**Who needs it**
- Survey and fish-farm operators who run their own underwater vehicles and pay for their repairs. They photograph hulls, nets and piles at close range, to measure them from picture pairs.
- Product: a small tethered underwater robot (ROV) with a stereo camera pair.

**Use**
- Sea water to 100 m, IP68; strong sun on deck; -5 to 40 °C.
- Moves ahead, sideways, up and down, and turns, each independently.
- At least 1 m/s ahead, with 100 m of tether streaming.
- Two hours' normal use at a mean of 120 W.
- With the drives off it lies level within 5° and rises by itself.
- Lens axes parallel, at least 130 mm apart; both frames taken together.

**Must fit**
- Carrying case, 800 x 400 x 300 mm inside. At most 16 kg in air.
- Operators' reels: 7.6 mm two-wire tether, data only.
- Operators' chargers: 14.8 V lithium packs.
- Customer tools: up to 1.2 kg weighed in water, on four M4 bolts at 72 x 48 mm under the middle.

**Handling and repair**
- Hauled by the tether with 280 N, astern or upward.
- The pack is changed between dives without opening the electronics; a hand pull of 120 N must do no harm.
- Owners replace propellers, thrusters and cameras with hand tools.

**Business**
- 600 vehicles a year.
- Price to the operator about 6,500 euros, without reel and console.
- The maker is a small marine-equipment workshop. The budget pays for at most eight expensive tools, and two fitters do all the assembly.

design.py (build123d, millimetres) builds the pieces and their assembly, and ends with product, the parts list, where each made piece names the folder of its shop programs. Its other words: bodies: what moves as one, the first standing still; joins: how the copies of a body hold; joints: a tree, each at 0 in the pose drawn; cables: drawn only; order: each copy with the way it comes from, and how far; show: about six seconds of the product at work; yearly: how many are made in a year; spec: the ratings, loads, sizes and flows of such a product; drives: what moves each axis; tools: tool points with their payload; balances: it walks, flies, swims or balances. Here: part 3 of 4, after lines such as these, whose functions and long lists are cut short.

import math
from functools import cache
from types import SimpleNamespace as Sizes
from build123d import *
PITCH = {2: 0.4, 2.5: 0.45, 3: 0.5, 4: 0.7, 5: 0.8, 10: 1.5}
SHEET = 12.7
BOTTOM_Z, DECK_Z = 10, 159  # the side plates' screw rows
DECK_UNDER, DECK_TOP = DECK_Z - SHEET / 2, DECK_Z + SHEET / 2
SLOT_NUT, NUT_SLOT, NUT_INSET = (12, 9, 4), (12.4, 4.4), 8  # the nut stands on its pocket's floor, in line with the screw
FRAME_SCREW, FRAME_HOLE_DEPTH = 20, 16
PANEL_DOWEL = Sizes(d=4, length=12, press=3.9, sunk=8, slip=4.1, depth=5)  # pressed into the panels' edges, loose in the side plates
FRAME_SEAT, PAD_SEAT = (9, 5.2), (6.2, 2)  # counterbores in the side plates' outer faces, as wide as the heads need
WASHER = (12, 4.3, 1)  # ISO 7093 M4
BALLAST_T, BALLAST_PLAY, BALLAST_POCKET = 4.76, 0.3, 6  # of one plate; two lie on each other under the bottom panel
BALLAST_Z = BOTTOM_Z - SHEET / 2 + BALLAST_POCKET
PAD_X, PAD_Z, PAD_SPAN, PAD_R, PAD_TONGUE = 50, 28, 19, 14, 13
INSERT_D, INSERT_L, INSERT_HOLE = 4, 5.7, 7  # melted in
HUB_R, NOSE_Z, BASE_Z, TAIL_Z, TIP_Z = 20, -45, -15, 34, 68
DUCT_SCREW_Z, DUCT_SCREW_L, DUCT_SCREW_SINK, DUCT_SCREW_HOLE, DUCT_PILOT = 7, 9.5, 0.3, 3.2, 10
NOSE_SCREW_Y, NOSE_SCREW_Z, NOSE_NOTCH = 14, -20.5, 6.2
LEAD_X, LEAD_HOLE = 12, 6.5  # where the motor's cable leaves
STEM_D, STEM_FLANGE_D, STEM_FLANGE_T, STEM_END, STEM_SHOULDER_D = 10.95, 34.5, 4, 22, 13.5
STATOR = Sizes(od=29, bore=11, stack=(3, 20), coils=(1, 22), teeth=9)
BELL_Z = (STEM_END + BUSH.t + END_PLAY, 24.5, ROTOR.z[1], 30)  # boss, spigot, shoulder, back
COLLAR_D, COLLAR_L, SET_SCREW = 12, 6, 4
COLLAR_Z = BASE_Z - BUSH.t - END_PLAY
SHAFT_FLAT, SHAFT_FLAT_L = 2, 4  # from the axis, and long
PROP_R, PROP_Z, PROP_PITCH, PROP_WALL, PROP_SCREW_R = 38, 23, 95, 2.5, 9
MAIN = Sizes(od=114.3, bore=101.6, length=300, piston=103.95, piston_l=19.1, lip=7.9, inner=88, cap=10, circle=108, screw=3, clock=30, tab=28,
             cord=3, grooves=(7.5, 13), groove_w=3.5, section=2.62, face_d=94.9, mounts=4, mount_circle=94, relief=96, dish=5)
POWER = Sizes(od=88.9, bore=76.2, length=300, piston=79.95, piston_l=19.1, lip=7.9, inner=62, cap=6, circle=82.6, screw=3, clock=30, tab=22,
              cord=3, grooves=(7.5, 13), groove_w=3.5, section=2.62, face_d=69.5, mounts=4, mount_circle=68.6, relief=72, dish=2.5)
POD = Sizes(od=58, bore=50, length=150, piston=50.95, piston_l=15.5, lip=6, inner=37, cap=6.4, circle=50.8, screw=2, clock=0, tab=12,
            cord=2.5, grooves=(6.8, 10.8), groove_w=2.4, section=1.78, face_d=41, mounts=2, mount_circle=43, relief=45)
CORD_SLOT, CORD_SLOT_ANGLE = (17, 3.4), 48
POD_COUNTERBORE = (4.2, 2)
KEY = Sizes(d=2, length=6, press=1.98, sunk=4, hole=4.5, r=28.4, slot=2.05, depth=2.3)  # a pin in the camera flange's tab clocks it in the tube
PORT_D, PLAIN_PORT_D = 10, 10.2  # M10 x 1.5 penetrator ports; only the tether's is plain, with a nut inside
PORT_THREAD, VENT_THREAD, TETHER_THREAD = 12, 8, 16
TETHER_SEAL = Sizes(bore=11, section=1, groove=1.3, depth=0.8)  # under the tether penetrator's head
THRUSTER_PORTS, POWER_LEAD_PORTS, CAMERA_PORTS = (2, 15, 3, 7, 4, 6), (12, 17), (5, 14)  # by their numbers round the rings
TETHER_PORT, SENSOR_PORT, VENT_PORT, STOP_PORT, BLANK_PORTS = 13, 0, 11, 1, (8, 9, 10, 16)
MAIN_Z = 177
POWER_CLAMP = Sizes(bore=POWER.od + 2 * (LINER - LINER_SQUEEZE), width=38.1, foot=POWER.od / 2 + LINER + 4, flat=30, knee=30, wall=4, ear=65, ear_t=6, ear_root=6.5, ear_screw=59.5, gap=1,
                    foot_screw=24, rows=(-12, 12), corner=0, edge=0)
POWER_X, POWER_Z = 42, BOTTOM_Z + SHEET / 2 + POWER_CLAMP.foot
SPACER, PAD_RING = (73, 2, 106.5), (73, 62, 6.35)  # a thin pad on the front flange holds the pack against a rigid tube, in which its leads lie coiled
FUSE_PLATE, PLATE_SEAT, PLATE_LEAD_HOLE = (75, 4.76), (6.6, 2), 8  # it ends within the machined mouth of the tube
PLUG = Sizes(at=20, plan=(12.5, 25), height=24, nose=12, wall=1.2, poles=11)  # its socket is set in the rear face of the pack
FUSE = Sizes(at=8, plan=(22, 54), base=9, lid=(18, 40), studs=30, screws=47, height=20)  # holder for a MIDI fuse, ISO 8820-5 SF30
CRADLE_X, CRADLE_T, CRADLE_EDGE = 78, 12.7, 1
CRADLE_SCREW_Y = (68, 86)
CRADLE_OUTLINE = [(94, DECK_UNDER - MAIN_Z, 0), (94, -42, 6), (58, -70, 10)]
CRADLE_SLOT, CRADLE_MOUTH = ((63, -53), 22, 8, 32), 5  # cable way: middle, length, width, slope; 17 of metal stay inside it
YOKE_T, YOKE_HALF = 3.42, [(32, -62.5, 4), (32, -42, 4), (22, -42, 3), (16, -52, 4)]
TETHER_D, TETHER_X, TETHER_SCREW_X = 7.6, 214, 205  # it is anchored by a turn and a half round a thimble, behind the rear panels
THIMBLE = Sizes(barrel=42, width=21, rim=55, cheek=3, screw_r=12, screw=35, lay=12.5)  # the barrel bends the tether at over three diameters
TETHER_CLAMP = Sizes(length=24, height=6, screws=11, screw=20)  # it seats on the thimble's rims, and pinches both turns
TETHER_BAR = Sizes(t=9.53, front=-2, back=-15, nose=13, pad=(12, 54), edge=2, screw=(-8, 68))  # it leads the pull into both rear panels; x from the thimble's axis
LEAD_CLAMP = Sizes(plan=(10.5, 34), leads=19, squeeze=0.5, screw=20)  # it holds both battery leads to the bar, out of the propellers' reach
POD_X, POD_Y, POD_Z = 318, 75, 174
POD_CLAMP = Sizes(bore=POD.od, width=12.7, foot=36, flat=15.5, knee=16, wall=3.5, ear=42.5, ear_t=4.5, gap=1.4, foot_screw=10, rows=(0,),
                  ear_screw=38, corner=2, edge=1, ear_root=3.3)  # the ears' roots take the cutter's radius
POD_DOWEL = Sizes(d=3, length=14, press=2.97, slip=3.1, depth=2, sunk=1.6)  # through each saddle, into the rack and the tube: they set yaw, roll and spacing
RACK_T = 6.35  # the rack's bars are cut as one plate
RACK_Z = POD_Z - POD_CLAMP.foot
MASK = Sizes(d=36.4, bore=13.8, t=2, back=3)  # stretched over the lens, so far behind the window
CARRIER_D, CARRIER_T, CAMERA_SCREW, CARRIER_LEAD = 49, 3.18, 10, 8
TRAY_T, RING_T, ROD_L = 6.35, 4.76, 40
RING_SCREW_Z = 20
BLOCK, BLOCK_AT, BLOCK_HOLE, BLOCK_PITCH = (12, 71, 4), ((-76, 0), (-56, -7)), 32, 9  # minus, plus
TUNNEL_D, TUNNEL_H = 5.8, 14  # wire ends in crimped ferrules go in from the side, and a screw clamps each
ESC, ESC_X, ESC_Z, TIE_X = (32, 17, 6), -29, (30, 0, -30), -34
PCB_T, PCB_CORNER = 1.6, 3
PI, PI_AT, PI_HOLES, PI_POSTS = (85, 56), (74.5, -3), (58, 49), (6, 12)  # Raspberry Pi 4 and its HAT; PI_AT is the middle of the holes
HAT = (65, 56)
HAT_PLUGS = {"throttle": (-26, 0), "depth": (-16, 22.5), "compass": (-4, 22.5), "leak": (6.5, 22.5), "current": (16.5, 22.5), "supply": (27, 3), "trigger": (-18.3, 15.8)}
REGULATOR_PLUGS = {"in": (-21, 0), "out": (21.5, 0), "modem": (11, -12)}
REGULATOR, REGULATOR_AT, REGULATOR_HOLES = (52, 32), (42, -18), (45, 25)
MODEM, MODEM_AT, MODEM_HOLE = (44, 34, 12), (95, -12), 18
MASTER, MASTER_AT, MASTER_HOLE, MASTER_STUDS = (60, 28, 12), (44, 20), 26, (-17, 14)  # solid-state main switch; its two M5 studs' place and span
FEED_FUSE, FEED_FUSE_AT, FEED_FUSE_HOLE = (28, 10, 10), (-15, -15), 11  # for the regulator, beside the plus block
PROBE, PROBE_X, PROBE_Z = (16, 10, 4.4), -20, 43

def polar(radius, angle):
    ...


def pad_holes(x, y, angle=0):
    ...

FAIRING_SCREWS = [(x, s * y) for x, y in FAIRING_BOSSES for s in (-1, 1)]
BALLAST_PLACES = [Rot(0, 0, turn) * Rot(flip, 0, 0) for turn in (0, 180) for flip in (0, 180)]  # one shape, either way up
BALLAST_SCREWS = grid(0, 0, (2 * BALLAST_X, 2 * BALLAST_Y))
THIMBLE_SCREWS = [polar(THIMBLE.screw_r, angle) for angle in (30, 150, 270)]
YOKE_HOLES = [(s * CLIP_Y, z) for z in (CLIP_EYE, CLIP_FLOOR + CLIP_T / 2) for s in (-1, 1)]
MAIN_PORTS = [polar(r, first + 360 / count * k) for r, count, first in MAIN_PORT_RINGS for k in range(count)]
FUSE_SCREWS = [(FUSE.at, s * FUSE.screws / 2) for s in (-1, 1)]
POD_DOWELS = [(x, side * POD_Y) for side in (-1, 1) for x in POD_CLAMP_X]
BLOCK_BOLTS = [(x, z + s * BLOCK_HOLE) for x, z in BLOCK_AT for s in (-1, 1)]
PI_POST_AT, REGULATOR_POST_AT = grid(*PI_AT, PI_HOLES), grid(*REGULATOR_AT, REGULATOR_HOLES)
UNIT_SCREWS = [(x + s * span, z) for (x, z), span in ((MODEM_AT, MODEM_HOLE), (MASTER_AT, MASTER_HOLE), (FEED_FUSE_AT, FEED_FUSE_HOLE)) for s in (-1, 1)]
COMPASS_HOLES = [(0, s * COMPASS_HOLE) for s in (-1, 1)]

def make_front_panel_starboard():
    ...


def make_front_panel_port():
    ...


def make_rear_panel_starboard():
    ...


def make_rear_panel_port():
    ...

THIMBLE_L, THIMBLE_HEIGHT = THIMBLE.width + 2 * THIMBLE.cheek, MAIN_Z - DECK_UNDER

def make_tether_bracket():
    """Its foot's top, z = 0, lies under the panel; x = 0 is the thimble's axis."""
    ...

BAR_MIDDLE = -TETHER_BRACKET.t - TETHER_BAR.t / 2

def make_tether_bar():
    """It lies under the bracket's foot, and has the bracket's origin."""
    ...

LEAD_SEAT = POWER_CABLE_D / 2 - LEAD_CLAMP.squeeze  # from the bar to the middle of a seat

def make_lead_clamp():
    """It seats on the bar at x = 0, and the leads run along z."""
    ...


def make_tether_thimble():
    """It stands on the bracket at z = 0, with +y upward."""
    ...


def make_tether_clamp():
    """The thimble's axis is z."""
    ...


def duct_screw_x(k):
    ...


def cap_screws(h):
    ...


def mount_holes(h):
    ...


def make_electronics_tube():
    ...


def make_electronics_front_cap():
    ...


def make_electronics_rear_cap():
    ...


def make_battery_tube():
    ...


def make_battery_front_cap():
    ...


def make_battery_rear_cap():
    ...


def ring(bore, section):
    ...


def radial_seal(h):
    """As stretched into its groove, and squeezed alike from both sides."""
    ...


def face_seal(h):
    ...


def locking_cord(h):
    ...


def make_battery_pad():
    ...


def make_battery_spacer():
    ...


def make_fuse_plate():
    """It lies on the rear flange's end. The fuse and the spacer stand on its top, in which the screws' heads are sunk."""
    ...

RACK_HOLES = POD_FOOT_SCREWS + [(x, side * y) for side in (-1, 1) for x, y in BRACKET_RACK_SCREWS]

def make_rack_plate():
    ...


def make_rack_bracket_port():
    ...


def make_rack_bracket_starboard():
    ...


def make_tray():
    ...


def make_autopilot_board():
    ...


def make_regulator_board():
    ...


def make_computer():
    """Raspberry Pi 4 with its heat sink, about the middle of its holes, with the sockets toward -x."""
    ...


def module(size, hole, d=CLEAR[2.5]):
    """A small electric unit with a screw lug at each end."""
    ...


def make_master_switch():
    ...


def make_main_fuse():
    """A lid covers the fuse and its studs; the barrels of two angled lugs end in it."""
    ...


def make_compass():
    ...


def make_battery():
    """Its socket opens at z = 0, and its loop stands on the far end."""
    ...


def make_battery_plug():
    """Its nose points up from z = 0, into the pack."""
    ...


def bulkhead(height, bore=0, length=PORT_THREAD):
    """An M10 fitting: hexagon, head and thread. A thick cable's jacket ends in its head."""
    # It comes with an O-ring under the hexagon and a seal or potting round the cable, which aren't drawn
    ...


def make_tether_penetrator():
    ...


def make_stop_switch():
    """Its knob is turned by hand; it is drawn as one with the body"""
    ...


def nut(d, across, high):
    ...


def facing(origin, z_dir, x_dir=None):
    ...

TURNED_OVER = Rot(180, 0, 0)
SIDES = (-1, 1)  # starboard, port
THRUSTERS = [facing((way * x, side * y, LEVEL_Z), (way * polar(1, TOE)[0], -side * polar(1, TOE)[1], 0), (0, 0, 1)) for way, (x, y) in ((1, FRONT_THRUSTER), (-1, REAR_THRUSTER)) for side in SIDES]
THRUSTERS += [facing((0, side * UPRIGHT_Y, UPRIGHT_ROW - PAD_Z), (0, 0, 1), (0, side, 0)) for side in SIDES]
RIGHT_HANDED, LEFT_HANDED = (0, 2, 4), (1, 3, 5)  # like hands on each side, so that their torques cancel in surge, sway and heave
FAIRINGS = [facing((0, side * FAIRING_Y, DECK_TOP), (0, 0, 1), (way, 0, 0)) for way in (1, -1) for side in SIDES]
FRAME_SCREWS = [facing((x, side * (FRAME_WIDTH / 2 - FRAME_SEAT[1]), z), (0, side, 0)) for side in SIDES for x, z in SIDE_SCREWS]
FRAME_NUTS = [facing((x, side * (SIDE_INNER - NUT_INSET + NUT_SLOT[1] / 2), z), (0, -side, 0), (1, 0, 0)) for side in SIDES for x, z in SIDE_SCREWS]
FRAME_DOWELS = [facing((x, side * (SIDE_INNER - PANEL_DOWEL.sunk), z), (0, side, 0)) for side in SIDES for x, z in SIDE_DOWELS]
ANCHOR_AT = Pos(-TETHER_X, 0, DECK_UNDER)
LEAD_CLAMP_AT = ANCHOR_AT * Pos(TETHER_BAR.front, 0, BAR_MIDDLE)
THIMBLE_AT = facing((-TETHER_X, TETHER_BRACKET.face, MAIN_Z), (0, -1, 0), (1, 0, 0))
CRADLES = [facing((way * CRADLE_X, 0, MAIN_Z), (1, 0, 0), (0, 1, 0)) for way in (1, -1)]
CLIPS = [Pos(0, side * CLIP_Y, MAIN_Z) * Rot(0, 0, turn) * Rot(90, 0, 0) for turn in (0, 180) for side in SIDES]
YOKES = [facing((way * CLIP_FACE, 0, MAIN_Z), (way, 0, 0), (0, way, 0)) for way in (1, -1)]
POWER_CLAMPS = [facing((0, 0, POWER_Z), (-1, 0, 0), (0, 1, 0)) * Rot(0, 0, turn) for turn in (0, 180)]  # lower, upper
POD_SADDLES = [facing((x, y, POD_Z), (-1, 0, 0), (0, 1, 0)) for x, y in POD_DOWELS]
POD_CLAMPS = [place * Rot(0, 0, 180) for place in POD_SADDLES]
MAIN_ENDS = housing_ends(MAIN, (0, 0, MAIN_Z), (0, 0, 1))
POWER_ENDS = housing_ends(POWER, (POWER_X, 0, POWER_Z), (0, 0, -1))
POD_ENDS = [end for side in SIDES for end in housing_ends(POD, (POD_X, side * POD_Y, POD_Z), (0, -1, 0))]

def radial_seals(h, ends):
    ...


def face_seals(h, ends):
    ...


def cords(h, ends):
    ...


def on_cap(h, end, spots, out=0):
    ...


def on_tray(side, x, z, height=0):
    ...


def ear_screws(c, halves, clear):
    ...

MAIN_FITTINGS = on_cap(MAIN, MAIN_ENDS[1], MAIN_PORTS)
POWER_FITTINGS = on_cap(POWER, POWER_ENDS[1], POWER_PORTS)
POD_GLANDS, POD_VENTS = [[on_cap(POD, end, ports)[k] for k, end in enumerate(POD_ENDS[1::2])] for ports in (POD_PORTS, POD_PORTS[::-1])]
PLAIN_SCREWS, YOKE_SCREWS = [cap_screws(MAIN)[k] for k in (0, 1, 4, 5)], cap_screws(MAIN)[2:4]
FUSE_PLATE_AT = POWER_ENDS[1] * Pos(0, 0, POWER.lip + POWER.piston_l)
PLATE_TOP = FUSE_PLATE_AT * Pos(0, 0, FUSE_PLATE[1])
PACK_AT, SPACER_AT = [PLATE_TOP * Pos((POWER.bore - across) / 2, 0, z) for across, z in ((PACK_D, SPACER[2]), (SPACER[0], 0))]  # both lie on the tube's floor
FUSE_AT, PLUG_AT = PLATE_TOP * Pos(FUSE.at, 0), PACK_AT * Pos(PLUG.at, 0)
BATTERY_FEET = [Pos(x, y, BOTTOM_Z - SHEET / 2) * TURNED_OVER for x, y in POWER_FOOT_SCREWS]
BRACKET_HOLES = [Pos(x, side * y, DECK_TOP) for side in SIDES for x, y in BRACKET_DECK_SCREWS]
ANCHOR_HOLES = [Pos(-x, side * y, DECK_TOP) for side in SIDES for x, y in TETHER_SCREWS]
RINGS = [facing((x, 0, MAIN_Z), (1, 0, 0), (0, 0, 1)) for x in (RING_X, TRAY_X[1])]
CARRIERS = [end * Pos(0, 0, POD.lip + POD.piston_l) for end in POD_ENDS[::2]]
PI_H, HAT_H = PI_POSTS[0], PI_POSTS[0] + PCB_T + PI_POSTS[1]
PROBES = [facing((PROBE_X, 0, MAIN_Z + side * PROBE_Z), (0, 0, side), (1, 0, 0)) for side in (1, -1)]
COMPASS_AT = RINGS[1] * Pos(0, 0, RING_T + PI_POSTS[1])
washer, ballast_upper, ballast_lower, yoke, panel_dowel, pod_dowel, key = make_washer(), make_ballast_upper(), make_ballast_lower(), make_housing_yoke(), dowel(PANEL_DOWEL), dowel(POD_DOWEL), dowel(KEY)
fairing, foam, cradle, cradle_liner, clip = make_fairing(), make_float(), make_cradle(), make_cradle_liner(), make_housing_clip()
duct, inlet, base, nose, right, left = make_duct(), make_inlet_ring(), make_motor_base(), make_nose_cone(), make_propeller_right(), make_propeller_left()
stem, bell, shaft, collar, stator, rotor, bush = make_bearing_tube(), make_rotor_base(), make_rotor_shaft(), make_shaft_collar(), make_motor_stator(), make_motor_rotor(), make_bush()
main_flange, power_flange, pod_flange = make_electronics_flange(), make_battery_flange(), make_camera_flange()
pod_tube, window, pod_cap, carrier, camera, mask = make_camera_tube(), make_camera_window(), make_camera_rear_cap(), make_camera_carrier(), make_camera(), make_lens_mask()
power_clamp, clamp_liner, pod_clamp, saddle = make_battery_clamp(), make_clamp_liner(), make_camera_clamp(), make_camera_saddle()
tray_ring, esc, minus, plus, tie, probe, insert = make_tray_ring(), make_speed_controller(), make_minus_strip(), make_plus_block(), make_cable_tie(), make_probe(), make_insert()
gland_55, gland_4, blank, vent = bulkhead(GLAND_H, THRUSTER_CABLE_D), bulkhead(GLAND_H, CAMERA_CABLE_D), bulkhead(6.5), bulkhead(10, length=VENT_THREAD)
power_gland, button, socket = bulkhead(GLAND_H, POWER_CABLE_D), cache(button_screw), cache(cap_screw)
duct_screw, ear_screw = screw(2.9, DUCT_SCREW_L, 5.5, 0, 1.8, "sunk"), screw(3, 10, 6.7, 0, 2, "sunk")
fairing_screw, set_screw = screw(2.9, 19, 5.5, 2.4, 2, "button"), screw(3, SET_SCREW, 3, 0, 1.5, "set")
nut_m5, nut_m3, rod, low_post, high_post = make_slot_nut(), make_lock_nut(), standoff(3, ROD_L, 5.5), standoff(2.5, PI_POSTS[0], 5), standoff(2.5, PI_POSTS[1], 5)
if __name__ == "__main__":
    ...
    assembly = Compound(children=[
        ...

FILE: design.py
        Pos(0, 0, DECK_Z) * make_front_panel_starboard(),  # Front panel starboard-1
        Pos(0, 0, DECK_Z) * make_front_panel_port(),  # Front panel port-1
        Pos(0, 0, DECK_Z) * Rot(0, 0, 180) * make_rear_panel_starboard(),  # Rear panel starboard-1
        Pos(0, 0, DECK_Z) * Rot(0, 0, 180) * make_rear_panel_port(),  # Rear panel port-1
        *[place * panel_dowel for place in FRAME_DOWELS],  # Frame dowel
        *[place * socket(5, FRAME_SCREW) for place in FRAME_SCREWS],  # Frame screw
        *[place * nut_m5 for place in FRAME_NUTS],  # Frame nut
        *[Pos(0, 0, BALLAST_Z - BALLAST_T / 2) * place * ballast_upper for place in BALLAST_PLACES],  # Ballast upper
        *[Pos(0, 0, BALLAST_Z - 3 * BALLAST_T / 2) * place * ballast_lower for place in BALLAST_PLACES],  # Ballast lower
        *[Pos(x, y, BOTTOM_Z + SHEET / 2) * button(3, 16) for x, y in BALLAST_SCREWS],  # Ballast screw
        ANCHOR_AT * make_tether_bracket(),  # Tether bracket-1
        ANCHOR_AT * make_tether_bar(),  # Tether bar-1
        ANCHOR_AT * Pos(TETHER_BAR.screw) * button(4, 12),  # Tether bracket screw-1

        *[place * Pos(0, 0, WASHER[2]) * button(4, 25) for place in ANCHOR_HOLES],  # Tether bar screw
        LEAD_CLAMP_AT * make_lead_clamp(),  # Lead clamp-1
        ANCHOR_AT * facing((TETHER_BAR.back, 0, BAR_MIDDLE), (-1, 0, 0)) * button(3, LEAD_CLAMP.screw),  # Lead clamp screw-1
        THIMBLE_AT * make_tether_thimble(),  # Tether thimble-1
        *[THIMBLE_AT * Pos(x, y, THIMBLE_L) * button(4, THIMBLE.screw) for x, y in THIMBLE_SCREWS],  # Thimble screw
        THIMBLE_AT * Pos(0, 0, THIMBLE_L / 2) * make_tether_clamp(),  # Tether clamp-1
        *[THIMBLE_AT * facing((side * TETHER_CLAMP.screws / 2, THIMBLE.rim / 2 + TETHER_CLAMP.height, THIMBLE_L / 2), (0, 1, 0)) * button(3, TETHER_CLAMP.screw) for side in SIDES],  # Tether clamp screw
        *[place * fairing for place in FAIRINGS],  # Fairing
        *[place * foam for place in FAIRINGS],  # Float
        *[place * Pos(x, y, -SHEET) * TURNED_OVER * fairing_screw for place in FAIRINGS for x, y in FAIRING_SCREWS],  # Fairing screw
        *[place * duct for place in THRUSTERS],  # Duct
        *[place * Rot(0, 0, 45) * inlet for place in THRUSTERS],  # Inlet ring
        *[place * base for place in THRUSTERS],  # Motor base
        *[place * nose for place in THRUSTERS],  # Nose cone
        *[place * stem for place in THRUSTERS],  # Bearing tube
        *[place * seat * bush for place in THRUSTERS for seat in (Pos(0, 0, STEM_END), Pos(0, 0, BASE_Z) * TURNED_OVER)],  # Sleeve bearing
        *[place * stator for place in THRUSTERS],  # Motor stator
        *[place * rotor for place in THRUSTERS],  # Motor rotor
        *[place * bell for place in THRUSTERS],  # Rotor base
        *[place * shaft for place in THRUSTERS],  # Rotor shaft
        *[place * Pos(0, 0, COLLAR_Z - COLLAR_L / 2) * collar for place in THRUSTERS],  # Shaft collar
        *[place * facing((SHAFT_FLAT + SET_SCREW, 0, COLLAR_Z - COLLAR_L / 2), (1, 0, 0)) * set_screw for place in THRUSTERS],  # Collar set screw
        *[THRUSTERS[k] * right for k in RIGHT_HANDED],  # Propeller right
        *[THRUSTERS[k] * left for k in LEFT_HANDED],  # Propeller left
        *[place * Pos(side * PROP_SCREW_R, 0, BELL_Z[3] + PROP_WALL) * button(3, 6) for place in THRUSTERS for side in SIDES],  # Propeller screw
        *[place * Pos(0, side * NOSE_SCREW_Y, NOSE_SCREW_Z) * TURNED_OVER * socket(3, 20) for place in THRUSTERS for side in SIDES],  # Nose screw
        *[place * Rot(0, 0, 90 * k) * facing((duct_screw_x(k) - 0.05, 0, DUCT_SCREW_Z), (1, 0, 0)) * duct_screw for place in THRUSTERS for k in range(4)],  # Duct screw
        *[place * facing((PAD_X, y, z), (1, 0, 0)) * insert for place in THRUSTERS for y, z in pad_holes(0, PAD_Z)],  # Pad insert
        *[place * facing((PAD_X + SHEET, y, z), (1, 0, 0)) * button(3, 18) for place in THRUSTERS[:4] for y, z in pad_holes(0, PAD_Z)],  # Thruster screw
        *[place * facing((PAD_X + SHEET - PAD_SEAT[1], y, z), (1, 0, 0)) * button(3, 16) for place in THRUSTERS[4:] for y, z in pad_holes(0, PAD_Z)],  # Upright thruster screw
        *[place * cradle for place in CRADLES],  # Cradle
        *[place * Rot(0, 0, 180) * cradle_liner for place in CRADLES],  # Cradle liner
        *[Pos(way * CRADLE_X, side * y, DECK_TOP) * button(4, 20) for way in (1, -1) for side in SIDES for y in CRADLE_SCREW_Y],  # Cradle screw
        *[place * clip for place in CLIPS],  # Housing clip
        *[place * facing((CRADLE_X, CRADLE_OUTLINE[2][1], 0), (0, -1, 0)) * button(3, 16) for place in CLIPS],  # Clip screw
        facing((0, 0, MAIN_Z), (1, 0, 0), (0, *polar(1, 180 - CORD_SLOT_ANGLE))) * make_electronics_tube(),  # Electronics tube-1
        *[end * main_flange for end in MAIN_ENDS],  # Electronics flange
        MAIN_ENDS[0] * make_electronics_front_cap(),  # Electronics front cap-1
        MAIN_ENDS[1] * make_electronics_rear_cap(),  # Electronics rear cap-1
        *[place * radial_seal(MAIN) for place in radial_seals(MAIN, MAIN_ENDS)],  # Electronics radial O-ring
        *[place * face_seal(MAIN) for place in face_seals(MAIN, MAIN_ENDS)],  # Electronics face O-ring
        *[place * locking_cord(MAIN) for place in cords(MAIN, MAIN_ENDS)],  # Electronics locking cord
        *[place * button(3, 16) for end in MAIN_ENDS for place in on_cap(MAIN, end, PLAIN_SCREWS)],  # Electronics cap screw
        *[place * yoke for place in YOKES],  # Housing yoke
        *[place * button(3, 20) for end in MAIN_ENDS for place in on_cap(MAIN, end, YOKE_SCREWS, YOKE_T)],  # Clip cap screw
        *[place * Pos(x, y, YOKE_T) * button(3, 10) for place in YOKES for x, y in YOKE_HOLES[2:]],  # Yoke screw
        *[MAIN_FITTINGS[k] * gland_55 for k in THRUSTER_PORTS],  # Penetrator
        *[place * power_gland for place in [MAIN_FITTINGS[k] for k in POWER_LEAD_PORTS] + POWER_FITTINGS[1:3]],  # Power penetrator
        *[MAIN_FITTINGS[k] * gland_4 for k in CAMERA_PORTS],  # Camera penetrator
        *[place * gland_4 for place in POD_GLANDS],  # Camera penetrator
        MAIN_FITTINGS[TETHER_PORT] * make_tether_penetrator(),  # Tether penetrator-1
        MAIN_FITTINGS[TETHER_PORT] * Pos(0, 0, TETHER_SEAL.depth / 2) * ring(TETHER_SEAL.bore, TETHER_SEAL.section),  # Penetrator O-ring-1
        MAIN_ENDS[1] * Pos(MAIN_PORTS[TETHER_PORT]) * nut(PORT_D, 14, 4),  # Penetrator nut-1
        MAIN_FITTINGS[STOP_PORT] * make_stop_switch(),  # Stop switch-1
        MAIN_FITTINGS[SENSOR_PORT] * bulkhead(13),  # Depth sensor-1
        *[place * vent for place in (MAIN_FITTINGS[VENT_PORT], POWER_FITTINGS[0], *POD_VENTS)],  # Vent plug
        *[place * blank for place in [MAIN_FITTINGS[k] for k in BLANK_PORTS] + POWER_FITTINGS[3:]],  # Blanking plug
        *[MAIN_ENDS[1] * Pos(x, y, MAIN.lip + MAIN.piston_l) * Rot(0, 0, 90 * k + 90) * rod for k, (x, y) in enumerate(mount_holes(MAIN))],  # Tray rod
        *[place * tray_ring for place in RINGS],  # Tray ring
        *[RINGS[0] * Pos(x, y, RING_T) * socket(3, 10) for x, y in mount_holes(MAIN)],  # Rod screw
        *[place * Pos(side * RING_SCREW_Z, 0, 0) * button(3, 12) for place in (RINGS[0] * TURNED_OVER, RINGS[1] * Pos(0, 0, RING_T)) for side in SIDES],  # Ring screw
        Pos(0, 0, MAIN_Z) * Rot(90, 0, 0) * make_tray(),  # Tray-1
        *[on_tray(side, *BLOCK_AT[0]) * minus for side in SIDES],  # Minus strip
        *[on_tray(side, *BLOCK_AT[1]) * plus for side in SIDES],  # Plus block
        *[on_tray(-1, x, z, BLOCK[2]) * socket(3, 20) for x, z in BLOCK_BOLTS],  # Block screw
        *[on_tray(1, x, z, BLOCK[2]) * nut_m3 for x, z in BLOCK_BOLTS],  # Block nut
        *[on_tray(side, ESC_X, z) * esc for z in ESC_Z for side in SIDES],  # Speed controller
        *[facing((TIE_X, 0, MAIN_Z + z), (-1, 0, 0), (0, 0, 1)) * tie for z in ESC_Z],  # Cable tie
        *[on_tray(side, x, z) * low_post for side, spots in ((-1, PI_POST_AT), (1, REGULATOR_POST_AT)) for x, z in spots],  # Board standoff
        on_tray(-1, *PI_AT, PI_H) * make_computer(),  # Computer-1
        *[on_tray(-1, x, z, PI_H + PCB_T) * high_post for x, z in PI_POST_AT],  # Autopilot standoff
        *[RINGS[1] * Pos(x, y, RING_T) * high_post for x, y in COMPASS_HOLES],  # Compass standoff
        on_tray(-1, *PI_AT, HAT_H) * make_autopilot_board(),  # Autopilot board-1
        on_tray(1, *REGULATOR_AT, PI_H) * make_regulator_board(),  # Regulator board-1
        *[on_tray(side, x, z, high + PCB_T) * socket(2.5, 6) for side, spots, high in ((-1, PI_POST_AT, HAT_H), (1, REGULATOR_POST_AT, PI_H)) for x, z in spots],  # Board screw
        *[COMPASS_AT * Pos(x, y, PCB_T) * socket(2.5, 6) for x, y in COMPASS_HOLES],  # Board screw
        on_tray(1, *MODEM_AT) * module(MODEM, MODEM_HOLE),  # Tether modem-1
        on_tray(1, *MASTER_AT) * make_master_switch(),  # Master switch-1
        on_tray(1, *FEED_FUSE_AT) * module(FEED_FUSE, FEED_FUSE_HOLE),  # Regulator fuse-1
        *[on_tray(1, x, z, 3) * socket(2.5, 8) for x, z in UNIT_SCREWS],  # Unit screw
        COMPASS_AT * make_compass(),  # Compass-1
        PROBES[0] * probe,  # Air sensor-1
        PROBES[1] * probe,  # Leak probe-1
        *[place * Pos(0, 0, PROBE[2]) * button(2.5, 10) for place in PROBES],  # Probe screw
        facing((POWER_X, 0, POWER_Z), (1, 0, 0), (0, *polar(1, 180 - CORD_SLOT_ANGLE))) * make_battery_tube(),  # Battery tube-1
        *[end * power_flange for end in POWER_ENDS],  # Battery flange
        POWER_ENDS[0] * make_battery_front_cap(),  # Battery front cap-1
        POWER_ENDS[1] * make_battery_rear_cap(),  # Battery rear cap-1
        *[place * radial_seal(POWER) for place in radial_seals(POWER, POWER_ENDS)],  # Battery radial O-ring
        *[place * face_seal(POWER) for place in face_seals(POWER, POWER_ENDS)],  # Battery face O-ring
        *[place * locking_cord(POWER) for place in cords(POWER, POWER_ENDS)],  # Battery locking cord
        *[place * button(3, 10) for end in POWER_ENDS for place in on_cap(POWER, end, cap_screws(POWER))],  # Battery cap screw
        FUSE_PLATE_AT * make_fuse_plate(),  # Fuse plate-1
        *[PLATE_TOP * Pos(x, y, -PLATE_SEAT[1]) * button(3, 8) for x, y in mount_holes(POWER)],  # Fuse plate screw
        FUSE_AT * make_main_fuse(),  # Main fuse-1
        *[PLATE_TOP * Pos(x, y, FUSE.base) * button(3, 14) for x, y in FUSE_SCREWS],  # Fuse screw
        PACK_AT * make_battery(),  # Battery-1
        PLUG_AT * make_battery_plug(),  # Battery plug-1
        POWER_ENDS[0] * Pos(0, 0, POWER.lip + POWER.piston_l + PAD_RING[2] / 2) * make_battery_pad(),  # Battery pad-1
        SPACER_AT * make_battery_spacer(),  # Battery spacer-1
        *[place * power_clamp for place in POWER_CLAMPS],  # Battery clamp
        *[place * clamp_liner for place in POWER_CLAMPS],  # Clamp liner
        *[place * washer for place in BATTERY_FEET + BRACKET_HOLES + ANCHOR_HOLES],  # Large washer
        *[place * Pos(0, 0, WASHER[2]) * button(4, 20) for place in BATTERY_FEET],  # Battery foot screw
        *[place * socket(3, 12) for place in ear_screws(POWER_CLAMP, POWER_CLAMPS, [1])],  # Battery clamp screw
        Pos(0, 0, DECK_UNDER) * make_rack_bracket_starboard(),  # Rack bracket starboard-1
        Pos(0, 0, DECK_UNDER) * make_rack_bracket_port(),  # Rack bracket port-1
        *[place * Pos(0, 0, WASHER[2]) * button(4, 20) for place in BRACKET_HOLES],  # Bracket screw
        Pos(0, 0, RACK_Z) * make_rack_plate(),  # Rack plate-1
        *[Pos(x, y, RACK_Z - RACK_T) * TURNED_OVER * button(4, 12) for x, y in RACK_HOLES],  # Rack screw
        *[place * saddle for place in POD_SADDLES],  # Camera saddle
        *[Pos(x, y, POD_Z - POD.od / 2 + POD_DOWEL.sunk) * TURNED_OVER * pod_dowel for x, y in POD_DOWELS],  # Saddle dowel
        *[place * pod_clamp for place in POD_CLAMPS],  # Camera clamp
        *[place * Pos(0, 0, -0.05) * ear_screw for place in ear_screws(POD_CLAMP, POD_CLAMPS, SIDES)],  # Camera clamp screw
        *[facing((POD_X, side * POD_Y, POD_Z), (1, 0, 0), (0, *polar(1, 180 - CORD_SLOT_ANGLE))) * pod_tube for side in SIDES],  # Camera tube
        *[end * pod_flange for end in POD_ENDS],  # Camera flange
        *[end * Pos(KEY.r, 0, POD.lip - KEY.sunk) * key for end in POD_ENDS],  # Key pin
        *[end * window for end in POD_ENDS[::2]],  # Camera window
        *[end * pod_cap for end in POD_ENDS[1::2]],  # Camera rear cap
        *[place * radial_seal(POD) for place in radial_seals(POD, POD_ENDS)],  # Camera radial O-ring
        *[place * face_seal(POD) for place in face_seals(POD, POD_ENDS)],  # Camera face O-ring
        *[place * locking_cord(POD) for place in cords(POD, POD_ENDS)],  # Camera locking cord
        *[place * socket(2, 8) for end in POD_ENDS for place in on_cap(POD, end, cap_screws(POD), -POD_COUNTERBORE[1])],  # Camera cap screw
        *[place * carrier for place in CARRIERS],  # Camera carrier
        *[place * camera for place in CARRIERS],  # Camera
        *[end * Pos(0, 0, MASK.back) * mask for end in POD_ENDS[::2]],  # Lens mask
        *[place * Pos(side * CAMERA_SCREW, 0, CARRIER_T) * socket(2, 8) for place in CARRIERS for side in SIDES],  # Camera screw
        *[place * Pos(x, y, CARRIER_T) * button(3, 8) for place in CARRIERS for x, y in mount_holes(POD)],  # Carrier screw
    ])


# ---------------------------------------------------------------- Product
def copies(name, count, group=0):
    """The names of one group of copies, where they come count at a time."""
    return [f"{name}-{group * count + k + 1}" for k in range(count)]


def way(place, direction=(0, 0, 1)):
    return [round(v, 5) for v in (place * Pos(direction)).position - place.position]


def spot(place, *point):
    return [round(v, 2) for v in (place * Pos(point)).position]


def put(names, source=None, travel=30):
    return {"put": [names] if isinstance(names, str) else names, **({"from": list(source), "travel": travel} if source else {})}


def laid_in(names, how):
    return {"put": names, "in_place": how}


def thread(male, d, start, end, pitch=None):
    return {"male": male, "d": d, "pitch": pitch or PITCH[d], "from": list(start), "to": list(end)}


def made(name, material, finish, **more):
    return {name: {"folder": name.lower().replace(" ", "_"), "material": material, "finish": finish, **more}}


def bought(name, sold_as, material=None, finish=None, grams=None, **more):
    return {name: {"bought": sold_as, **{k: v for k, v in dict(material=material, finish=finish, grams=grams).items() if v}, **more}}


def fastener(name, sold_as, **more):
    return bought(name, sold_as, "stainless steel 316", "stainless steel", **more)


def fitting(name, sold_as, grams, length=PORT_THREAD, colour="black"):
    return bought(name, sold_as, "anodised aluminium", f"{colour} anodised aluminium", grams, threads=[thread(True, PORT_D, (0, 0, 0), (0, 0, -length))])


def post(name, d, length, grams, finish):
    return bought(name, f"male-female hexagon standoff M{d} x {length} + 5, aluminium", "aluminium", finish, grams,
                  threads=[thread(True, d, (0, 0, 0), (0, 0, -5)), thread(False, d, (0, 0, length), (0, 0, length - min(length - 1, 7)))])


def housing_pieces(name, dash):
    return {**bought(f"{name} radial O-ring", f"O-ring AS568-{dash[0]}, NBR 70", "rubber NBR", "black rubber"), **bought(f"{name} face O-ring", f"O-ring AS568-{dash[1]}, NBR 70", "rubber NBR", "black rubber"),
            **bought(f"{name} locking cord", "PTFE locking cord 2.6 mm", "PTFE", "dark grey plastic", flexible=True)}


ALUMINIUM, STAINLESS, ACETAL = "aluminium 6061-T6", "stainless steel 316", "acetal (POM)"
FRAME_GREY, SILVER, HOUSING_GREY, BLACK, GREEN = "#bdbab6 plastic", "#c3c3c8 plastic", "#94a3a4 anodised aluminium", "#1d1d20 plastic", "#2f9a45 plastic"
OUTDOOR_PC = "UV-stabilised polycarbonate, coloured through"
MOTOR = "frameless flooded outrunner motor 36 x 17, 9 slots, 12 poles, 470 KV, 16 V 24 A 390 W, 0.5 N m, sensorless"
AHEAD, ASTERN, ABOVE, BELOW = (1, 0, 0), (-1, 0, 0), (0, 0, 1), (0, 0, -1)
# Stainless screws go into wet aluminium with a chromate-free jointing compound, and the vehicle is rinsed in fresh water after each dive.
PIECES = {
    **made("Side plate starboard", "HDPE", FRAME_GREY), **made("Side plate port", "HDPE", FRAME_GREY),
    **made("Bottom panel", "HDPE", FRAME_GREY), **{k: v for end in ("Front", "Rear") for side in ("starboard", "port") for k, v in made(f"{end} panel {side}", "HDPE", FRAME_GREY).items()},
    **made("Ballast upper", STAINLESS, "stainless steel"), **made("Ballast lower", STAINLESS, "stainless steel"), **made("Fuse plate", ACETAL, BLACK), **made("Battery spacer", "ABS", BLACK), **made("Lead clamp", ACETAL, BLACK), **made("Tether bar", ALUMINIUM, "black anodised aluminium"),
    **made("Tether bracket", "aluminium 5052-H32", "black anodised aluminium"), **made("Tether thimble", ACETAL, BLACK), **made("Tether clamp", ALUMINIUM, "black anodised aluminium"),
    **made("Fairing", "PC", SILVER, grade=OUTDOOR_PC),
    **made("Float", "foam", "#d9cfa8 foam", grade="rigid closed-cell PVC subsea foam, 130 kg/m3, crushes at 2.2 MPa"),
    **{k: v for name in ("Duct", "Inlet ring", "Motor base", "Nose cone", "Propeller right", "Propeller left") for k, v in made(name, "PC", BLACK, grade=OUTDOOR_PC).items()},
    **made("Bearing tube", STAINLESS, "stainless steel"), **made("Rotor base", STAINLESS, "stainless steel"),
    **made("Rotor shaft", STAINLESS, "stainless steel"), **made("Shaft collar", STAINLESS, "stainless steel"),
    **made("Cradle", ALUMINIUM, "black anodised aluminium"), **made("Housing clip", ALUMINIUM, "black anodised aluminium"), **made("Housing yoke", ALUMINIUM, "black anodised aluminium"),
    **made("Cradle liner", "rubber EPDM", "black rubber"), **made("Clamp liner", "rubber EPDM", "black rubber"),
    **made("Electronics tube", "acrylic", "clear"), **made("Battery tube", "acrylic", "clear"), **made("Camera tube", ALUMINIUM, HOUSING_GREY),
    **{k: v for name in ("Electronics flange", "Electronics front cap", "Electronics rear cap", "Battery flange", "Battery front cap", "Battery rear cap", "Camera flange", "Camera rear cap")
       for k, v in made(name, ALUMINIUM, HOUSING_GREY).items()},
    **made("Camera window", "acrylic", "clear"), **made("Lens mask", "rubber EPDM", "#8e9896 rubber"),
    **made("Camera carrier", ACETAL, BLACK), **made("Battery pad", "foam", "dark grey foam"),
    **made("Battery clamp", ALUMINIUM, "#c9c7d6 anodised aluminium"), **made("Camera clamp", ALUMINIUM, "#c9c7d6 anodised aluminium"), **made("Camera saddle", ALUMINIUM, "#c9c7d6 anodised aluminium"),
    **made("Rack plate", ALUMINIUM, "#cfccc8 anodised aluminium"), **made("Rack bracket port", ALUMINIUM, "#cfccc8 anodised aluminium"), **made("Rack bracket starboard", ALUMINIUM, "#cfccc8 anodised aluminium"),
    **made("Tray", ACETAL, BLACK), **made("Tray ring", ACETAL, BLACK), **made("Autopilot board", "FR4", "green"), **made("Regulator board", "FR4", "green"),
    **bought("Motor stator", MOTOR, "laminated steel and copper, potted in epoxy", "dark green plastic", 58),
    **bought("Motor rotor", MOTOR, "epoxy-coated steel ring with neodymium magnets", "black paint", 45),
    **bought("Sleeve bearing", "flanged plain bush 5 x 7 x 5, flange 11, plastic", "acetal with solid lubricant", "dark grey plastic", 0.22),
    **bought("Speed controller", "brushless speed controller 30 A, 7 to 26 V, reversible, sensorless", "circuit board in a sleeve", GREEN, 16),
    **bought("Minus strip", "terminal strip on one brass bar 8 x 10, six screw tunnels for 1.5 to 16 mm2 with barriers, 125 A", "PA6-GF30 V0 and brass", GREEN, 46),
    **bought("Plus block", "distribution block on one brass bar 8 x 10, six screw tunnels for 1.5 to 16 mm2 with hinged lids, 125 A", "PA6-GF30 V0 and brass", GREEN, 48),
    **bought("Computer", "Raspberry Pi 4 single-board computer with heat sink, 5 V 3 A", "circuit board", GREEN, 59),
    **bought("Tether modem", "two-wire Ethernet tether modem, 7 to 28 V 2 W", "circuit board in a case", GREEN, 24),
    **bought("Main fuse", "MIDI fuse 125 A 32 V in a bolt-down holder with M5 studs and a lid", "PA6-GF30 V0 and copper", "black plastic", 32),
    **bought("Regulator fuse", "low-profile mini blade fuse 5 A 32 V in a screw-down holder with two 1.5 mm2 leads", "PA66 V0 and brass", "black plastic", 4),
    **bought("Master switch", "solid-state battery switch 150 A, 250 A for 30 s, 7 to 30 V, off while its control loop is open, with Hall current sensor", "circuit board in a case", GREEN, 45),
    **bought("Compass", "three-axis compass module, I2C, 3.3 V", "circuit board", GREEN, 2), **bought("Leak probe", "sponge leak probe, 3.3 V", "circuit board", GREEN, 1),
    **bought("Air sensor", "barometer and thermometer module, I2C, 3.3 V, with a second socket to pass the bus on", "circuit board", GREEN, 2),
    **bought("Camera", "global-shutter USB board camera with M12 lens and trigger input, 5 V 1 W", "circuit board and glass", "black plastic", 18,
             threads=[thread(False, 2, (x, 0, 0), (x, 0, -5.5)) for x in (-CAMERA_SCREW, CAMERA_SCREW)]),
    **bought("Battery", "lithium-ion battery pack 4S 14.8 V 18 Ah, 100 A, 180 A for 10 s, with protection circuit, thermistor, keyed socket and pull loop", "cells in a shrink sleeve", "#27477a plastic", 1150),
    **bought("Battery plug", "keyed two-pole anti-spark battery plug, 8 mm contacts with solder cups for 10 mm2, 110 A, 200 A for 30 s", "PA6 and brass", "yellow plastic", 14),
    **bought("Cable tie", "cable tie 2.5 x 100, nylon, 80 N", "pa66", "green plastic", 0.3, flexible=True),
    **fitting("Penetrator", "two-part sealed cable gland M10 x 1.5 with O-ring, cable 5.5 mm, 950 m", 11), **fitting("Camera penetrator", "two-part sealed cable gland M10 x 1.5 with O-ring, cable 4 mm, 950 m", 11),
    **fitting("Power penetrator", "two-part sealed cable gland M10 x 1.5 with O-ring, cable 7.5 mm, 950 m", 11),
    **fitting("Tether penetrator", "potted cable penetrator M10 x 1.5 with O-ring groove, for 8 mm cable, 950 m", 11, TETHER_THREAD), **fitting("Blanking plug", "blanking plug M10 x 1.5 with O-ring", 5),
    **bought("Penetrator O-ring", "O-ring 11 x 1, NBR 70", "rubber NBR", "black rubber"),
    **bought("Penetrator nut", "bulkhead nut M10 x 1.5, 14 across flats", "anodised aluminium", "black anodised aluminium", 1, threads=[thread(False, PORT_D, (0, 0, 0), (0, 0, 4))]),
    **fitting("Vent plug", "pressure relief vent and vacuum test plug M10 x 1.5 with O-ring", 8, VENT_THREAD), **fitting("Depth sensor", "pressure sensor 30 bar, I2C, 3.3 V, M10 x 1.5 with O-ring", 9),
    **fitting("Stop switch", "sealed rotary on-off switch 26 V 5 A, M10 x 1.5 with O-ring, 950 m", 14, colour="red"),
    **post("Tray rod", 3, ROD_L, 3, "black anodised aluminium"),
    **post("Board standoff", 2.5, PI_POSTS[0], 0.4, "aluminium"), **post("Autopilot standoff", 2.5, PI_POSTS[1], 0.7, "aluminium"), **post("Compass standoff", 2.5, PI_POSTS[1], 0.7, "aluminium"),
    **housing_pieces("Electronics", ("154", "154")), **housing_pieces("Battery", ("150", "148")), **housing_pieces("Camera", ("032", "030")),
    **fastener("Pad insert", "knurled heat-set threaded insert M3 x 5.7 for a 4 mm hole, stainless", threads=[thread(False, 3, (0, 0, 0), (0, 0, -INSERT_L))]),
    **fastener("Large washer", "large washer ISO 7093 M4, 12 x 1, A4"),
    **fastener("Frame nut", "slot nut M5, 12 x 9 x 4, A4", threads=[thread(False, 5, (0, 0, 0), (0, 0, SLOT_NUT[2]))]),
    **{k: v for name, pin in (("Frame dowel", PANEL_DOWEL), ("Saddle dowel", POD_DOWEL), ("Key pin", KEY)) for k, v in fastener(name, f"ISO2338 {pin.d}x{pin.length}").items()},
    **fastener("Duct screw", f"countersunk tapping screw ISO 14586 ST2.9 x {DUCT_SCREW_L}, A4", threads=[thread(True, 2.9, (0, 0, -1.5), (0, 0, -DUCT_SCREW_L), -1.1)]),
    **{k: v for name, size in {  # these turn, shake or clamp plastic, and are bought with a locking patch; liquid threadlocker would craze the polycarbonate
        "Frame screw": f"ISO4762 M5x{FRAME_SCREW}", "Ballast screw": "ISO7380 M3x16", "Tether clamp screw": f"ISO7380 M3x{TETHER_CLAMP.screw}", "Collar set screw": f"ISO4026 M3x{SET_SCREW}",
        "Propeller screw": "ISO7380 M3x6", "Nose screw": "ISO4762 M3x20", "Thruster screw": "ISO7380 M3x18", "Upright thruster screw": "ISO7380 M3x16",
        "Cradle screw": "ISO7380 M4x20", "Clip screw": "ISO7380 M3x16", "Clip cap screw": "ISO7380 M3x20", "Rod screw": "ISO4762 M3x10", "Fuse plate screw": "ISO7380 M3x8",
        "Battery foot screw": "ISO7380 M4x20", "Battery clamp screw": "ISO4762 M3x12", "Bracket screw": "ISO7380 M4x20", "Rack screw": "ISO7380 M4x12",
        "Tether bar screw": "ISO7380 M4x25", "Tether bracket screw": "ISO7380 M4x12",
        "Camera clamp screw": "ISO10642 M3x10", "Carrier screw": "ISO7380 M3x8", "Thimble screw": f"ISO7380 M4x{THIMBLE.screw}", "Yoke screw": "ISO7380 M3x10"}.items() for k, v in fastener(name, f"{size} A4 with nylon locking patch").items()},
    **{k: v for name, size in {
        "Fairing screw": "TAPPING 2.9x19", "Electronics cap screw": "ISO7380 M3x16", "Battery cap screw": "ISO7380 M3x10", "Camera cap screw": "ISO4762 M2x8",
        "Ring screw": "ISO7380 M3x12", "Block screw": "ISO4762 M3x20", "Block nut": "ISO10511 M3", "Board screw": "ISO4762 M2.5x6", "Unit screw": "ISO4762 M2.5x8",
        "Probe screw": "ISO7380 M2.5x10", "Camera screw": "ISO4762 M2x8", "Fuse screw": "ISO7380 M3x14", "Lead clamp screw": f"ISO7380 M3x{LEAD_CLAMP.screw}"}.items() for k, v in fastener(name, size).items()},
}


def propeller_copy(k):
    return f"Propeller right-{RIGHT_HANDED.index(k) + 1}" if k in RIGHT_HANDED else f"Propeller left-{LEFT_HANDED.index(k) + 1}"

def thruster_steps(k):
    place, n = THRUSTERS[k], k + 1
    tail, nose, pad = way(place), way(place, BELOW), way(place, AHEAD)
    return [
        {"group": f"rotor {n}", "steps": [put(f"Rotor base-{n}"), put(f"Rotor shaft-{n}", tail, 55), put(f"Motor rotor-{n}", nose, 55)]},
        {"group": f"duct {n}", "steps": [put(f"Duct-{n}"), put(copies("Pad insert", 4, k), pad, 10), put(f"Inlet ring-{n}", nose, 16)]},
        {"group": f"thruster {n}", "steps": [
            put(f"Bearing tube-{n}"), put(f"Sleeve bearing-{2 * n - 1}", tail, 8), put(f"Sleeve bearing-{2 * n}", nose, 8), put(f"Motor stator-{n}", tail, 25),
            put(f"Motor base-{n}", nose, 30), put(f"@rotor {n}", tail, 50), put(f"Shaft collar-{n}", nose, 10), put(f"Collar set screw-{n}", pad, 5),
            put(f"Nose cone-{n}", nose, 12), put(copies("Nose screw", 2, k), nose, 45), put(propeller_copy(k), tail, 35), put(copies("Propeller screw", 2, k), tail, 10),
            put(f"@duct {n}", tail, 40), *[put(name, way(place, (*polar(1, 90 * j), 0)), 12) for j, name in enumerate(copies("Duct screw", 4, k))]]}]


def edge_fittings(k):
    """The nuts and dowels in the edges of the bottom panel (0), the front panels (1) or the rear panels (2)."""
    return [put(copies("Frame nut", 2, k) + copies("Frame nut", 2, k + 3), ABOVE, 12), put(copies("Frame dowel", 2, k), TO_STARBOARD, 10), put(copies("Frame dowel", 2, k + 3), TO_PORT, 10)]


def deck_steps(k, name, panel, extras):
    """Two centre panels on their cradle, with the housing's clips, thrusters, floats and fairings."""
    steps = [put(f"Cradle-{k + 1}"), put(f"Cradle liner-{k + 1}", ABOVE, 45), put(copies("Housing clip", 2, k), ABOVE, 45), put(copies("Clip screw", 2, k), BELOW, 18),
             put([f"{panel} starboard-1", f"{panel} port-1"], ABOVE), put(copies("Cradle screw", 4, k), ABOVE, 22), *edge_fittings(k + 1)]
    for t in (2 * k, 2 * k + 1):
        steps += [put(f"@thruster {t + 1}", BELOW, 60), put(copies("Thruster screw", 4, t), ABOVE, 20)]
    steps += [*extras, put(copies("Float", 2, k), ABOVE, 10), put(copies("Fairing", 2, k), ABOVE, 72), put(copies("Fairing screw", 8, k), BELOW, 20)]
    return {"group": name, "steps": steps}


def sealed_flange(name, k):
    """Flange k of a housing with its three O-rings."""
    return [put(f"{name} flange-{k + 1}"), laid_in(copies(f"{name} radial O-ring", 2, k), "opened"), put(f"{name} face O-ring-{k + 1}", ASTERN if k % 2 else AHEAD, 5)]


def pod_steps(k):
    front, rear = 2 * k, 2 * k + 1
    return [
        {"group": f"camera end {k + 1}", "steps": [
            *sealed_flange("Camera", front), put(f"Key pin-{front + 1}", ASTERN, 22), put(f"Camera carrier-{k + 1}", ASTERN, 10), put(copies("Carrier screw", 2, k), ASTERN, 10),
            put(f"Camera-{k + 1}", AHEAD, 25), put(copies("Camera screw", 2, k), ASTERN, 10), put(f"Lens mask-{k + 1}", AHEAD, 10),
            put(f"Camera window-{k + 1}", AHEAD, 10), put(copies("Camera cap screw", 6, front), AHEAD, 12)]},
        {"group": f"cable end {k + 1}", "steps": [
            *sealed_flange("Camera", rear), put(f"Key pin-{rear + 1}", AHEAD, 22), put(f"Camera rear cap-{k + 1}", ASTERN, 10), put(copies("Camera cap screw", 6, rear), ASTERN, 12),
            put([f"Camera penetrator-{k + 3}", f"Vent plug-{k + 3}"], ASTERN, 15)]},
        {"group": f"camera housing {k + 1}", "steps": [
            put(f"Camera tube-{k + 1}"), put(f"@camera end {k + 1}", AHEAD, 25), put(f"@cable end {k + 1}", ASTERN, 20), laid_in(copies("Camera locking cord", 2, k), "threaded")]}]


TO_STARBOARD, TO_PORT = (0, -1, 0), (0, 1, 0)
# Each camera housing is vacuum-tested at its vent before the rack goes on.
# Thrusters, camera housings and the battery housing's rear end each come with their cables, whose far ends are bare.
# These pass the rear cap's glands while the tray lies open on the frame; the tube goes on after that, and the rack last.
ORDER = [
    *[step for k in range(6) for step in thruster_steps(k)],
    deck_steps(0, "front deck", "Front panel", [
        put(["Rack bracket starboard-1", "Rack bracket port-1"], AHEAD, 55), put(copies("Large washer", 10)[4:], ABOVE, 5), put(copies("Bracket screw", 6), ABOVE, 22)]),
    {"group": "tether anchor", "steps": [put("Tether bar-1"), put("Tether bracket-1", ABOVE, 10), put("Tether bracket screw-1", ABOVE, 15)]},
    deck_steps(1, "rear deck", "Rear panel", [put("@tether anchor", ASTERN, 40), put(copies("Large washer", 16)[10:], ABOVE, 5), put(copies("Tether bar screw", 6), ABOVE, 28)]),
    {"group": "tray", "steps": [
        put("Tray-1"), put(["Minus strip-1", "Plus block-1"], TO_STARBOARD), put(["Minus strip-2", "Plus block-2"], TO_PORT), put(copies("Block screw", 4), TO_STARBOARD), put(copies("Block nut", 4), TO_PORT),
        put(copies("Speed controller", 6)[::2], TO_STARBOARD), put(copies("Speed controller", 6)[1::2], TO_PORT), laid_in(copies("Cable tie", 3), "tied"),
        put(copies("Board standoff", 4, 0), TO_STARBOARD), put("Computer-1", TO_STARBOARD), put(copies("Autopilot standoff", 4), TO_STARBOARD), put("Autopilot board-1", TO_STARBOARD),
        put(copies("Board screw", 4, 0), TO_STARBOARD), put(copies("Board standoff", 4, 1), TO_PORT), put("Regulator board-1", TO_PORT), put(copies("Board screw", 4, 1), TO_PORT),
        put(["Tether modem-1", "Master switch-1", "Regulator fuse-1"], TO_PORT), put(copies("Unit screw", 6), TO_PORT),
        put("Air sensor-1", ABOVE), put("Probe screw-1", ABOVE), put("Leak probe-1", BELOW), put("Probe screw-2", BELOW), put("Tray ring-2", AHEAD), put(copies("Ring screw", 2, 1), AHEAD),
        put(copies("Compass standoff", 2), AHEAD, 10), put("Compass-1", AHEAD, 10), put(copies("Board screw", 2, 4), AHEAD, 10)]},
    {"group": "tether end", "steps": [put("Tether penetrator-1"), put("Penetrator O-ring-1", AHEAD, 18)]},
    {"group": "rear cap", "steps": [  # the potted tether goes in first and isn't turned; a socket then tightens each gland's body, before it has a cable
        put("Electronics rear cap-1"), put("@tether end", ASTERN, 20), put("Penetrator nut-1", AHEAD, 10), put(copies("Blanking plug", 4), ASTERN, 15),
        put(["Vent plug-1", "Depth sensor-1"], ASTERN, 15), put([*copies("Penetrator", 6), *copies("Power penetrator", 2), *copies("Camera penetrator", 2)], ASTERN, 15), put("Stop switch-1", ASTERN, 15)]},
    {"group": "electronics rear end", "steps": [
        *sealed_flange("Electronics", 1), put(copies("Tray rod", 4), AHEAD, 10), put("Tray ring-1", AHEAD, 10), put(copies("Rod screw", 4), AHEAD, 12), put("@tray", AHEAD, 20),
        put(copies("Ring screw", 2, 0), ASTERN, 15), put("@rear cap", ASTERN, 10), put(copies("Electronics cap screw", 4, 1), ASTERN, 18),
        put("Housing yoke-2", ASTERN, 25), put(copies("Clip cap screw", 2, 1), ASTERN, 22)]},
    {"group": "electronics front end", "steps": [
        *sealed_flange("Electronics", 0), put("Electronics front cap-1", AHEAD, 10), put(copies("Electronics cap screw", 4, 0), AHEAD, 18),
        put("Housing yoke-1", AHEAD, 10), put(copies("Clip cap screw", 2, 0), AHEAD, 22)]},
    {"group": "battery front end", "steps": [
        *sealed_flange("Battery", 0), put("Battery front cap-1", AHEAD, 10), put(copies("Battery cap screw", 6, 0), AHEAD, 12), put("Battery pad-1", ASTERN, 10)]},
    {"group": "pack", "steps": [put("Battery-1"), put("Battery plug-1", ASTERN, 15)]},  # it is plugged ahead of the tube's mouth, and then pushed in
    {"group": "battery rear end", "steps": [
        *sealed_flange("Battery", 1), put("Battery rear cap-1", ASTERN, 10), put(copies("Battery cap screw", 6, 1), ASTERN, 12), put(["Blanking plug-5", "Vent plug-2", *copies("Power penetrator", 2, 1)], ASTERN, 15),
        put("Fuse plate-1", AHEAD, 10), put(copies("Fuse plate screw", 4), AHEAD, 12), put("Main fuse-1", AHEAD, 10), put(copies("Fuse screw", 2), AHEAD, 25)]},
    {"group": "bottom", "steps": [
        put("Bottom panel-1"), *edge_fittings(0), put(copies("Ballast upper", 4), BELOW), put(copies("Ballast lower", 4), BELOW), put(copies("Ballast screw", 4), ABOVE), put("Battery clamp-1", ABOVE),
        put(copies("Large washer", 4), BELOW, 5), put(copies("Battery foot screw", 4), BELOW), put("Clamp liner-1", ABOVE, 50)]},
    *pod_steps(0), *pod_steps(1),
    *[{"group": f"saddle {n}", "steps": [put(f"Camera saddle-{n}"), put(f"Saddle dowel-{n}", BELOW, 12)]} for n in range(1, 5)],
    {"group": "rack", "steps": [
        put("Rack plate-1"), *[put(f"@saddle {n}", ABOVE, 10) for n in range(1, 5)], put(copies("Rack screw", 8), BELOW, 15),
        put("@camera housing 1", ABOVE, 35), put("@camera housing 2", ABOVE, 35), put(copies("Camera clamp", 4), ABOVE, 35), put(copies("Camera clamp screw", 8), ABOVE, 12)]},
    put("Side plate starboard-1"),
    *[step for k, group in enumerate(("@bottom", "@front deck", "@rear deck")) for step in (put(group, TO_PORT, 10), put(copies("Frame screw", 2, k), TO_STARBOARD))],
    put("Side plate port-1", TO_PORT, 20), put(copies("Frame screw", 6, 1), TO_PORT),
    put("Battery tube-1", AHEAD, 345), put("Clamp liner-2", ABOVE, 180), put("Battery clamp-2", ABOVE, 180),
    put(copies("Battery clamp screw", 2, 1), ABOVE, 15), put(copies("Battery clamp screw", 2, 0), BELOW, 15),
    put("@thruster 5", ABOVE, 135), put(copies("Upright thruster screw", 4, 0), TO_STARBOARD), put("@thruster 6", ABOVE, 135), put(copies("Upright thruster screw", 4, 1), TO_PORT),
    put("@electronics rear end", ABOVE, 130), put(copies("Yoke screw", 2, 1), ASTERN, 12),
    put("Electronics tube-1", AHEAD, 385), put("@electronics front end", AHEAD, 25), laid_in(copies("Electronics locking cord", 2), "threaded"), put(copies("Yoke screw", 2, 0), AHEAD, 12),
    put("@battery rear end", ASTERN, 48), laid_in(["Battery locking cord-2"], "threaded"), put("Battery spacer-1", AHEAD, 280), put("@pack", AHEAD, 200),
    put("@battery front end", AHEAD, 30), laid_in(["Battery locking cord-1"], "threaded"),
    put("Tether thimble-1", ASTERN, 50), put(copies("Thimble screw", 3), TO_STARBOARD, 37), put("Tether clamp-1", ABOVE, 20), put(copies("Tether clamp screw", 2), ABOVE, 22),
    put("Lead clamp-1", AHEAD, 10), put("Lead clamp screw-1", ASTERN, 24), put("@rack", AHEAD, 40), put(copies("Rack screw", 4, 2), BELOW, 15),
]


def cable(d, finish, corners):
    """A cable along straight runs between corners, which it rounds at a little over three diameters."""
    corners = [Vector(c) for c in corners]
    runs = [(b - a).normalized() for a, b in zip(corners, corners[1:])]
    through = [(corners[0], runs[0])]
    for corner, a, b in zip(corners[1:], runs, runs[1:]):
        half = math.radians(a.get_angle(b)) / 2
        reach, radius = CABLE_BEND * d * math.tan(half), CABLE_BEND * d
        if half > 0.02:
            through += [(corner - a * reach, a), (corner + (b - a).normalized() * (radius / math.cos(half) - radius), (a + b).normalized()), (corner + b * reach, b)][:: 1 if half > 0.35 else 2]
    through.append((corners[-1], runs[-1]))
    through = [p for p, q in zip(through, through[1:]) if (p[0] - q[0]).length > 0.3] + through[-1:]
    return {"d": d, "finish": finish, "through": [["frame", [round(v, 2) for v in point], [round(v, 4) for v in heading]] for point, heading in through]}


def out(place, length):
    """A cable leaves a terminal along its z."""
    return [place.position, (place * Pos(0, 0, length)).position]


def into(place, length):
    return out(place, length)[::-1]


def inward(place, outside, inside):
    """Through a penetrator, into its housing."""
    return [(place * Pos(0, 0, outside)).position, (place * Pos(0, 0, -inside)).position]


def outward(place, inside, outside):
    return inward(place, outside, inside)[::-1]


def from_motor(k, length):
    """From the stator through the base, and out of the nose cone's slot toward the pad."""
    knee = THRUSTERS[k] * Pos(LEAD_X, 0, -24)
    return [(THRUSTERS[k] * Pos(LEAD_X, 0, STATOR.coils[0])).position, *out(knee * Rot(0, 116, 0), length)]


def cable_way(side, place, start, end):
    """A run from x to x, in one of the three places of the cradles' cable ways."""
    (y, z), length, width, slope = CRADLE_SLOT
    dy, dz = polar(place * (length - width) / 2, slope)
    return [(x, side * (y + dy), MAIN_Z + z + dz) for x in (start, end)]


def esc_pad(k, x, z):
    return on_tray(SIDES[k % 2], ESC_X + x, ESC_Z[k // 2] + z, ESC[2] / 2)


def phases(k):
    return on_tray(SIDES[k % 2], ESC_X + ESC[0] / 2 + 7, ESC_Z[k // 2], ESC[2] / 2 + 2)


def tunnel(side, block, number):
    """A wire's place in a block, counted from the top: the minus block (0) is entered from astern, and the plus block (1) from ahead."""
    (x, z), way = BLOCK_AT[block], 2 * block - 1
    return on_tray(side, x + 2 * way, z + (2.5 - number) * BLOCK_PITCH, TUNNEL_H) * facing((0, 0, 0), (way, 0, 0))


def hat(plug, along=0):
    return on_tray(-1, *PI_AT, HAT_H + PCB_T) * Pos(HAT_PLUGS[plug]) * Pos(0, along, 0)


def regulator(plug, along=0):
    return on_tray(1, *REGULATOR_AT, PI_H + PCB_T) * Pos(REGULATOR_PLUGS[plug]) * Pos(0, along, 0)


def socket_of_computer(y, high, proud):
    return on_tray(-1, *PI_AT, PI_H + PCB_T) * facing((HAT[0] / 2 - PI[0] - proud, y, high), (-1, 0, 0))


def stud(at, size, x, z=0):
    return on_tray(1, at[0] + x, at[1] + z, size[2])


def inner_end(port, aside=0):
    """Where a lead leaves a fitting of the rear cap, inside the housing."""
    return MAIN_FITTINGS[port] * Pos(aside, 0, -(TETHER_THREAD if port == TETHER_PORT else PORT_THREAD)) * TURNED_OVER


def seat(gland):
    """Where a battery lead's jacket ends in its gland, and its core goes on into the housing."""
    return gland * TURNED_OVER


def through_clamp(side):
    """A battery lead's corners above and below the lead clamp."""
    x, y, _ = (LEAD_CLAMP_AT * Pos(LEAD_SEAT + LEAD_CLAMP.squeeze / 2, side * LEAD_CLAMP.leads / 2)).position
    return [(x, y, POWER_GLANDS[0].position.Z), (x, y, 120)]


def coiled(start, end, first, last):
    """Corners round the inside of the battery spacer, from one angle and height to another."""
    steps = round(abs(end - start) / 45)
    return [(SPACER_AT * Pos(*polar(COIL_R, start + (end - start) * k / steps), first + (last - first) * k / steps)).position for k in range(steps + 1)]


def feed_fuse_lead(end):
    return on_tray(1, *FEED_FUSE_AT, FEED_FUSE[2] - 2.5) * facing((end * (FEED_FUSE_HOLE - 3.5), 0, 0), (end, 0, 0))


def probe_lead(k, x):
    """It leaves the air sensor (0) or the leak probe (1) to starboard."""
    side = (-1, 1)[k]
    return PROBES[k] * facing((x, side * PROBE[1] / 2, PROBE[2] / 2), (0, side, 0))


def round_thimble():
    """The tether's corners: in at the bottom beside the bracket, over the top twice, either side of the clamp's screws."""
    first, reach = (THIMBLE_L - THIMBLE.lay) / 2, (THIMBLE.barrel + TETHER_D) / 2 / math.cos(math.pi / 8)
    shifts = [0, 0, 0, 0, 0, 0.15, 0.45, 0.7, 0.85, 0.95, 1, 1, 1]
    return [(THIMBLE_AT * Pos(*polar(reach, 45 * k - 67.5), first + shift * THIMBLE.lay)).position for k, shift in enumerate(shifts)]


CABLE_BEND, TETHER_SHOWN, COIL_R = 3.1, 120, 32
MOTOR_GLANDS, POWER_GLANDS, CAMERA_GLANDS = [[MAIN_FITTINGS[k] for k in ports] for ports in (THRUSTER_PORTS, POWER_LEAD_PORTS, CAMERA_PORTS)]
PLUG_POLES = [PLUG_AT * Pos(0, side * PLUG.poles / 2, -PLUG.height) * TURNED_OVER for side in (1, -1)]  # minus, plus
FUSE_OUT, FUSE_IN = [FUSE_AT * Pos(0, side * FUSE.studs / 2, FUSE.height) for side in SIDES]
MASTER_IN, MASTER_OUT = [on_tray(1, MASTER_AT[0] + MASTER_STUDS[0] - 4, MASTER_AT[1] + side * MASTER_STUDS[1] / 2, MASTER[2] + 3) * facing((0, 0, 0), ASTERN) for side in (1, -1)]
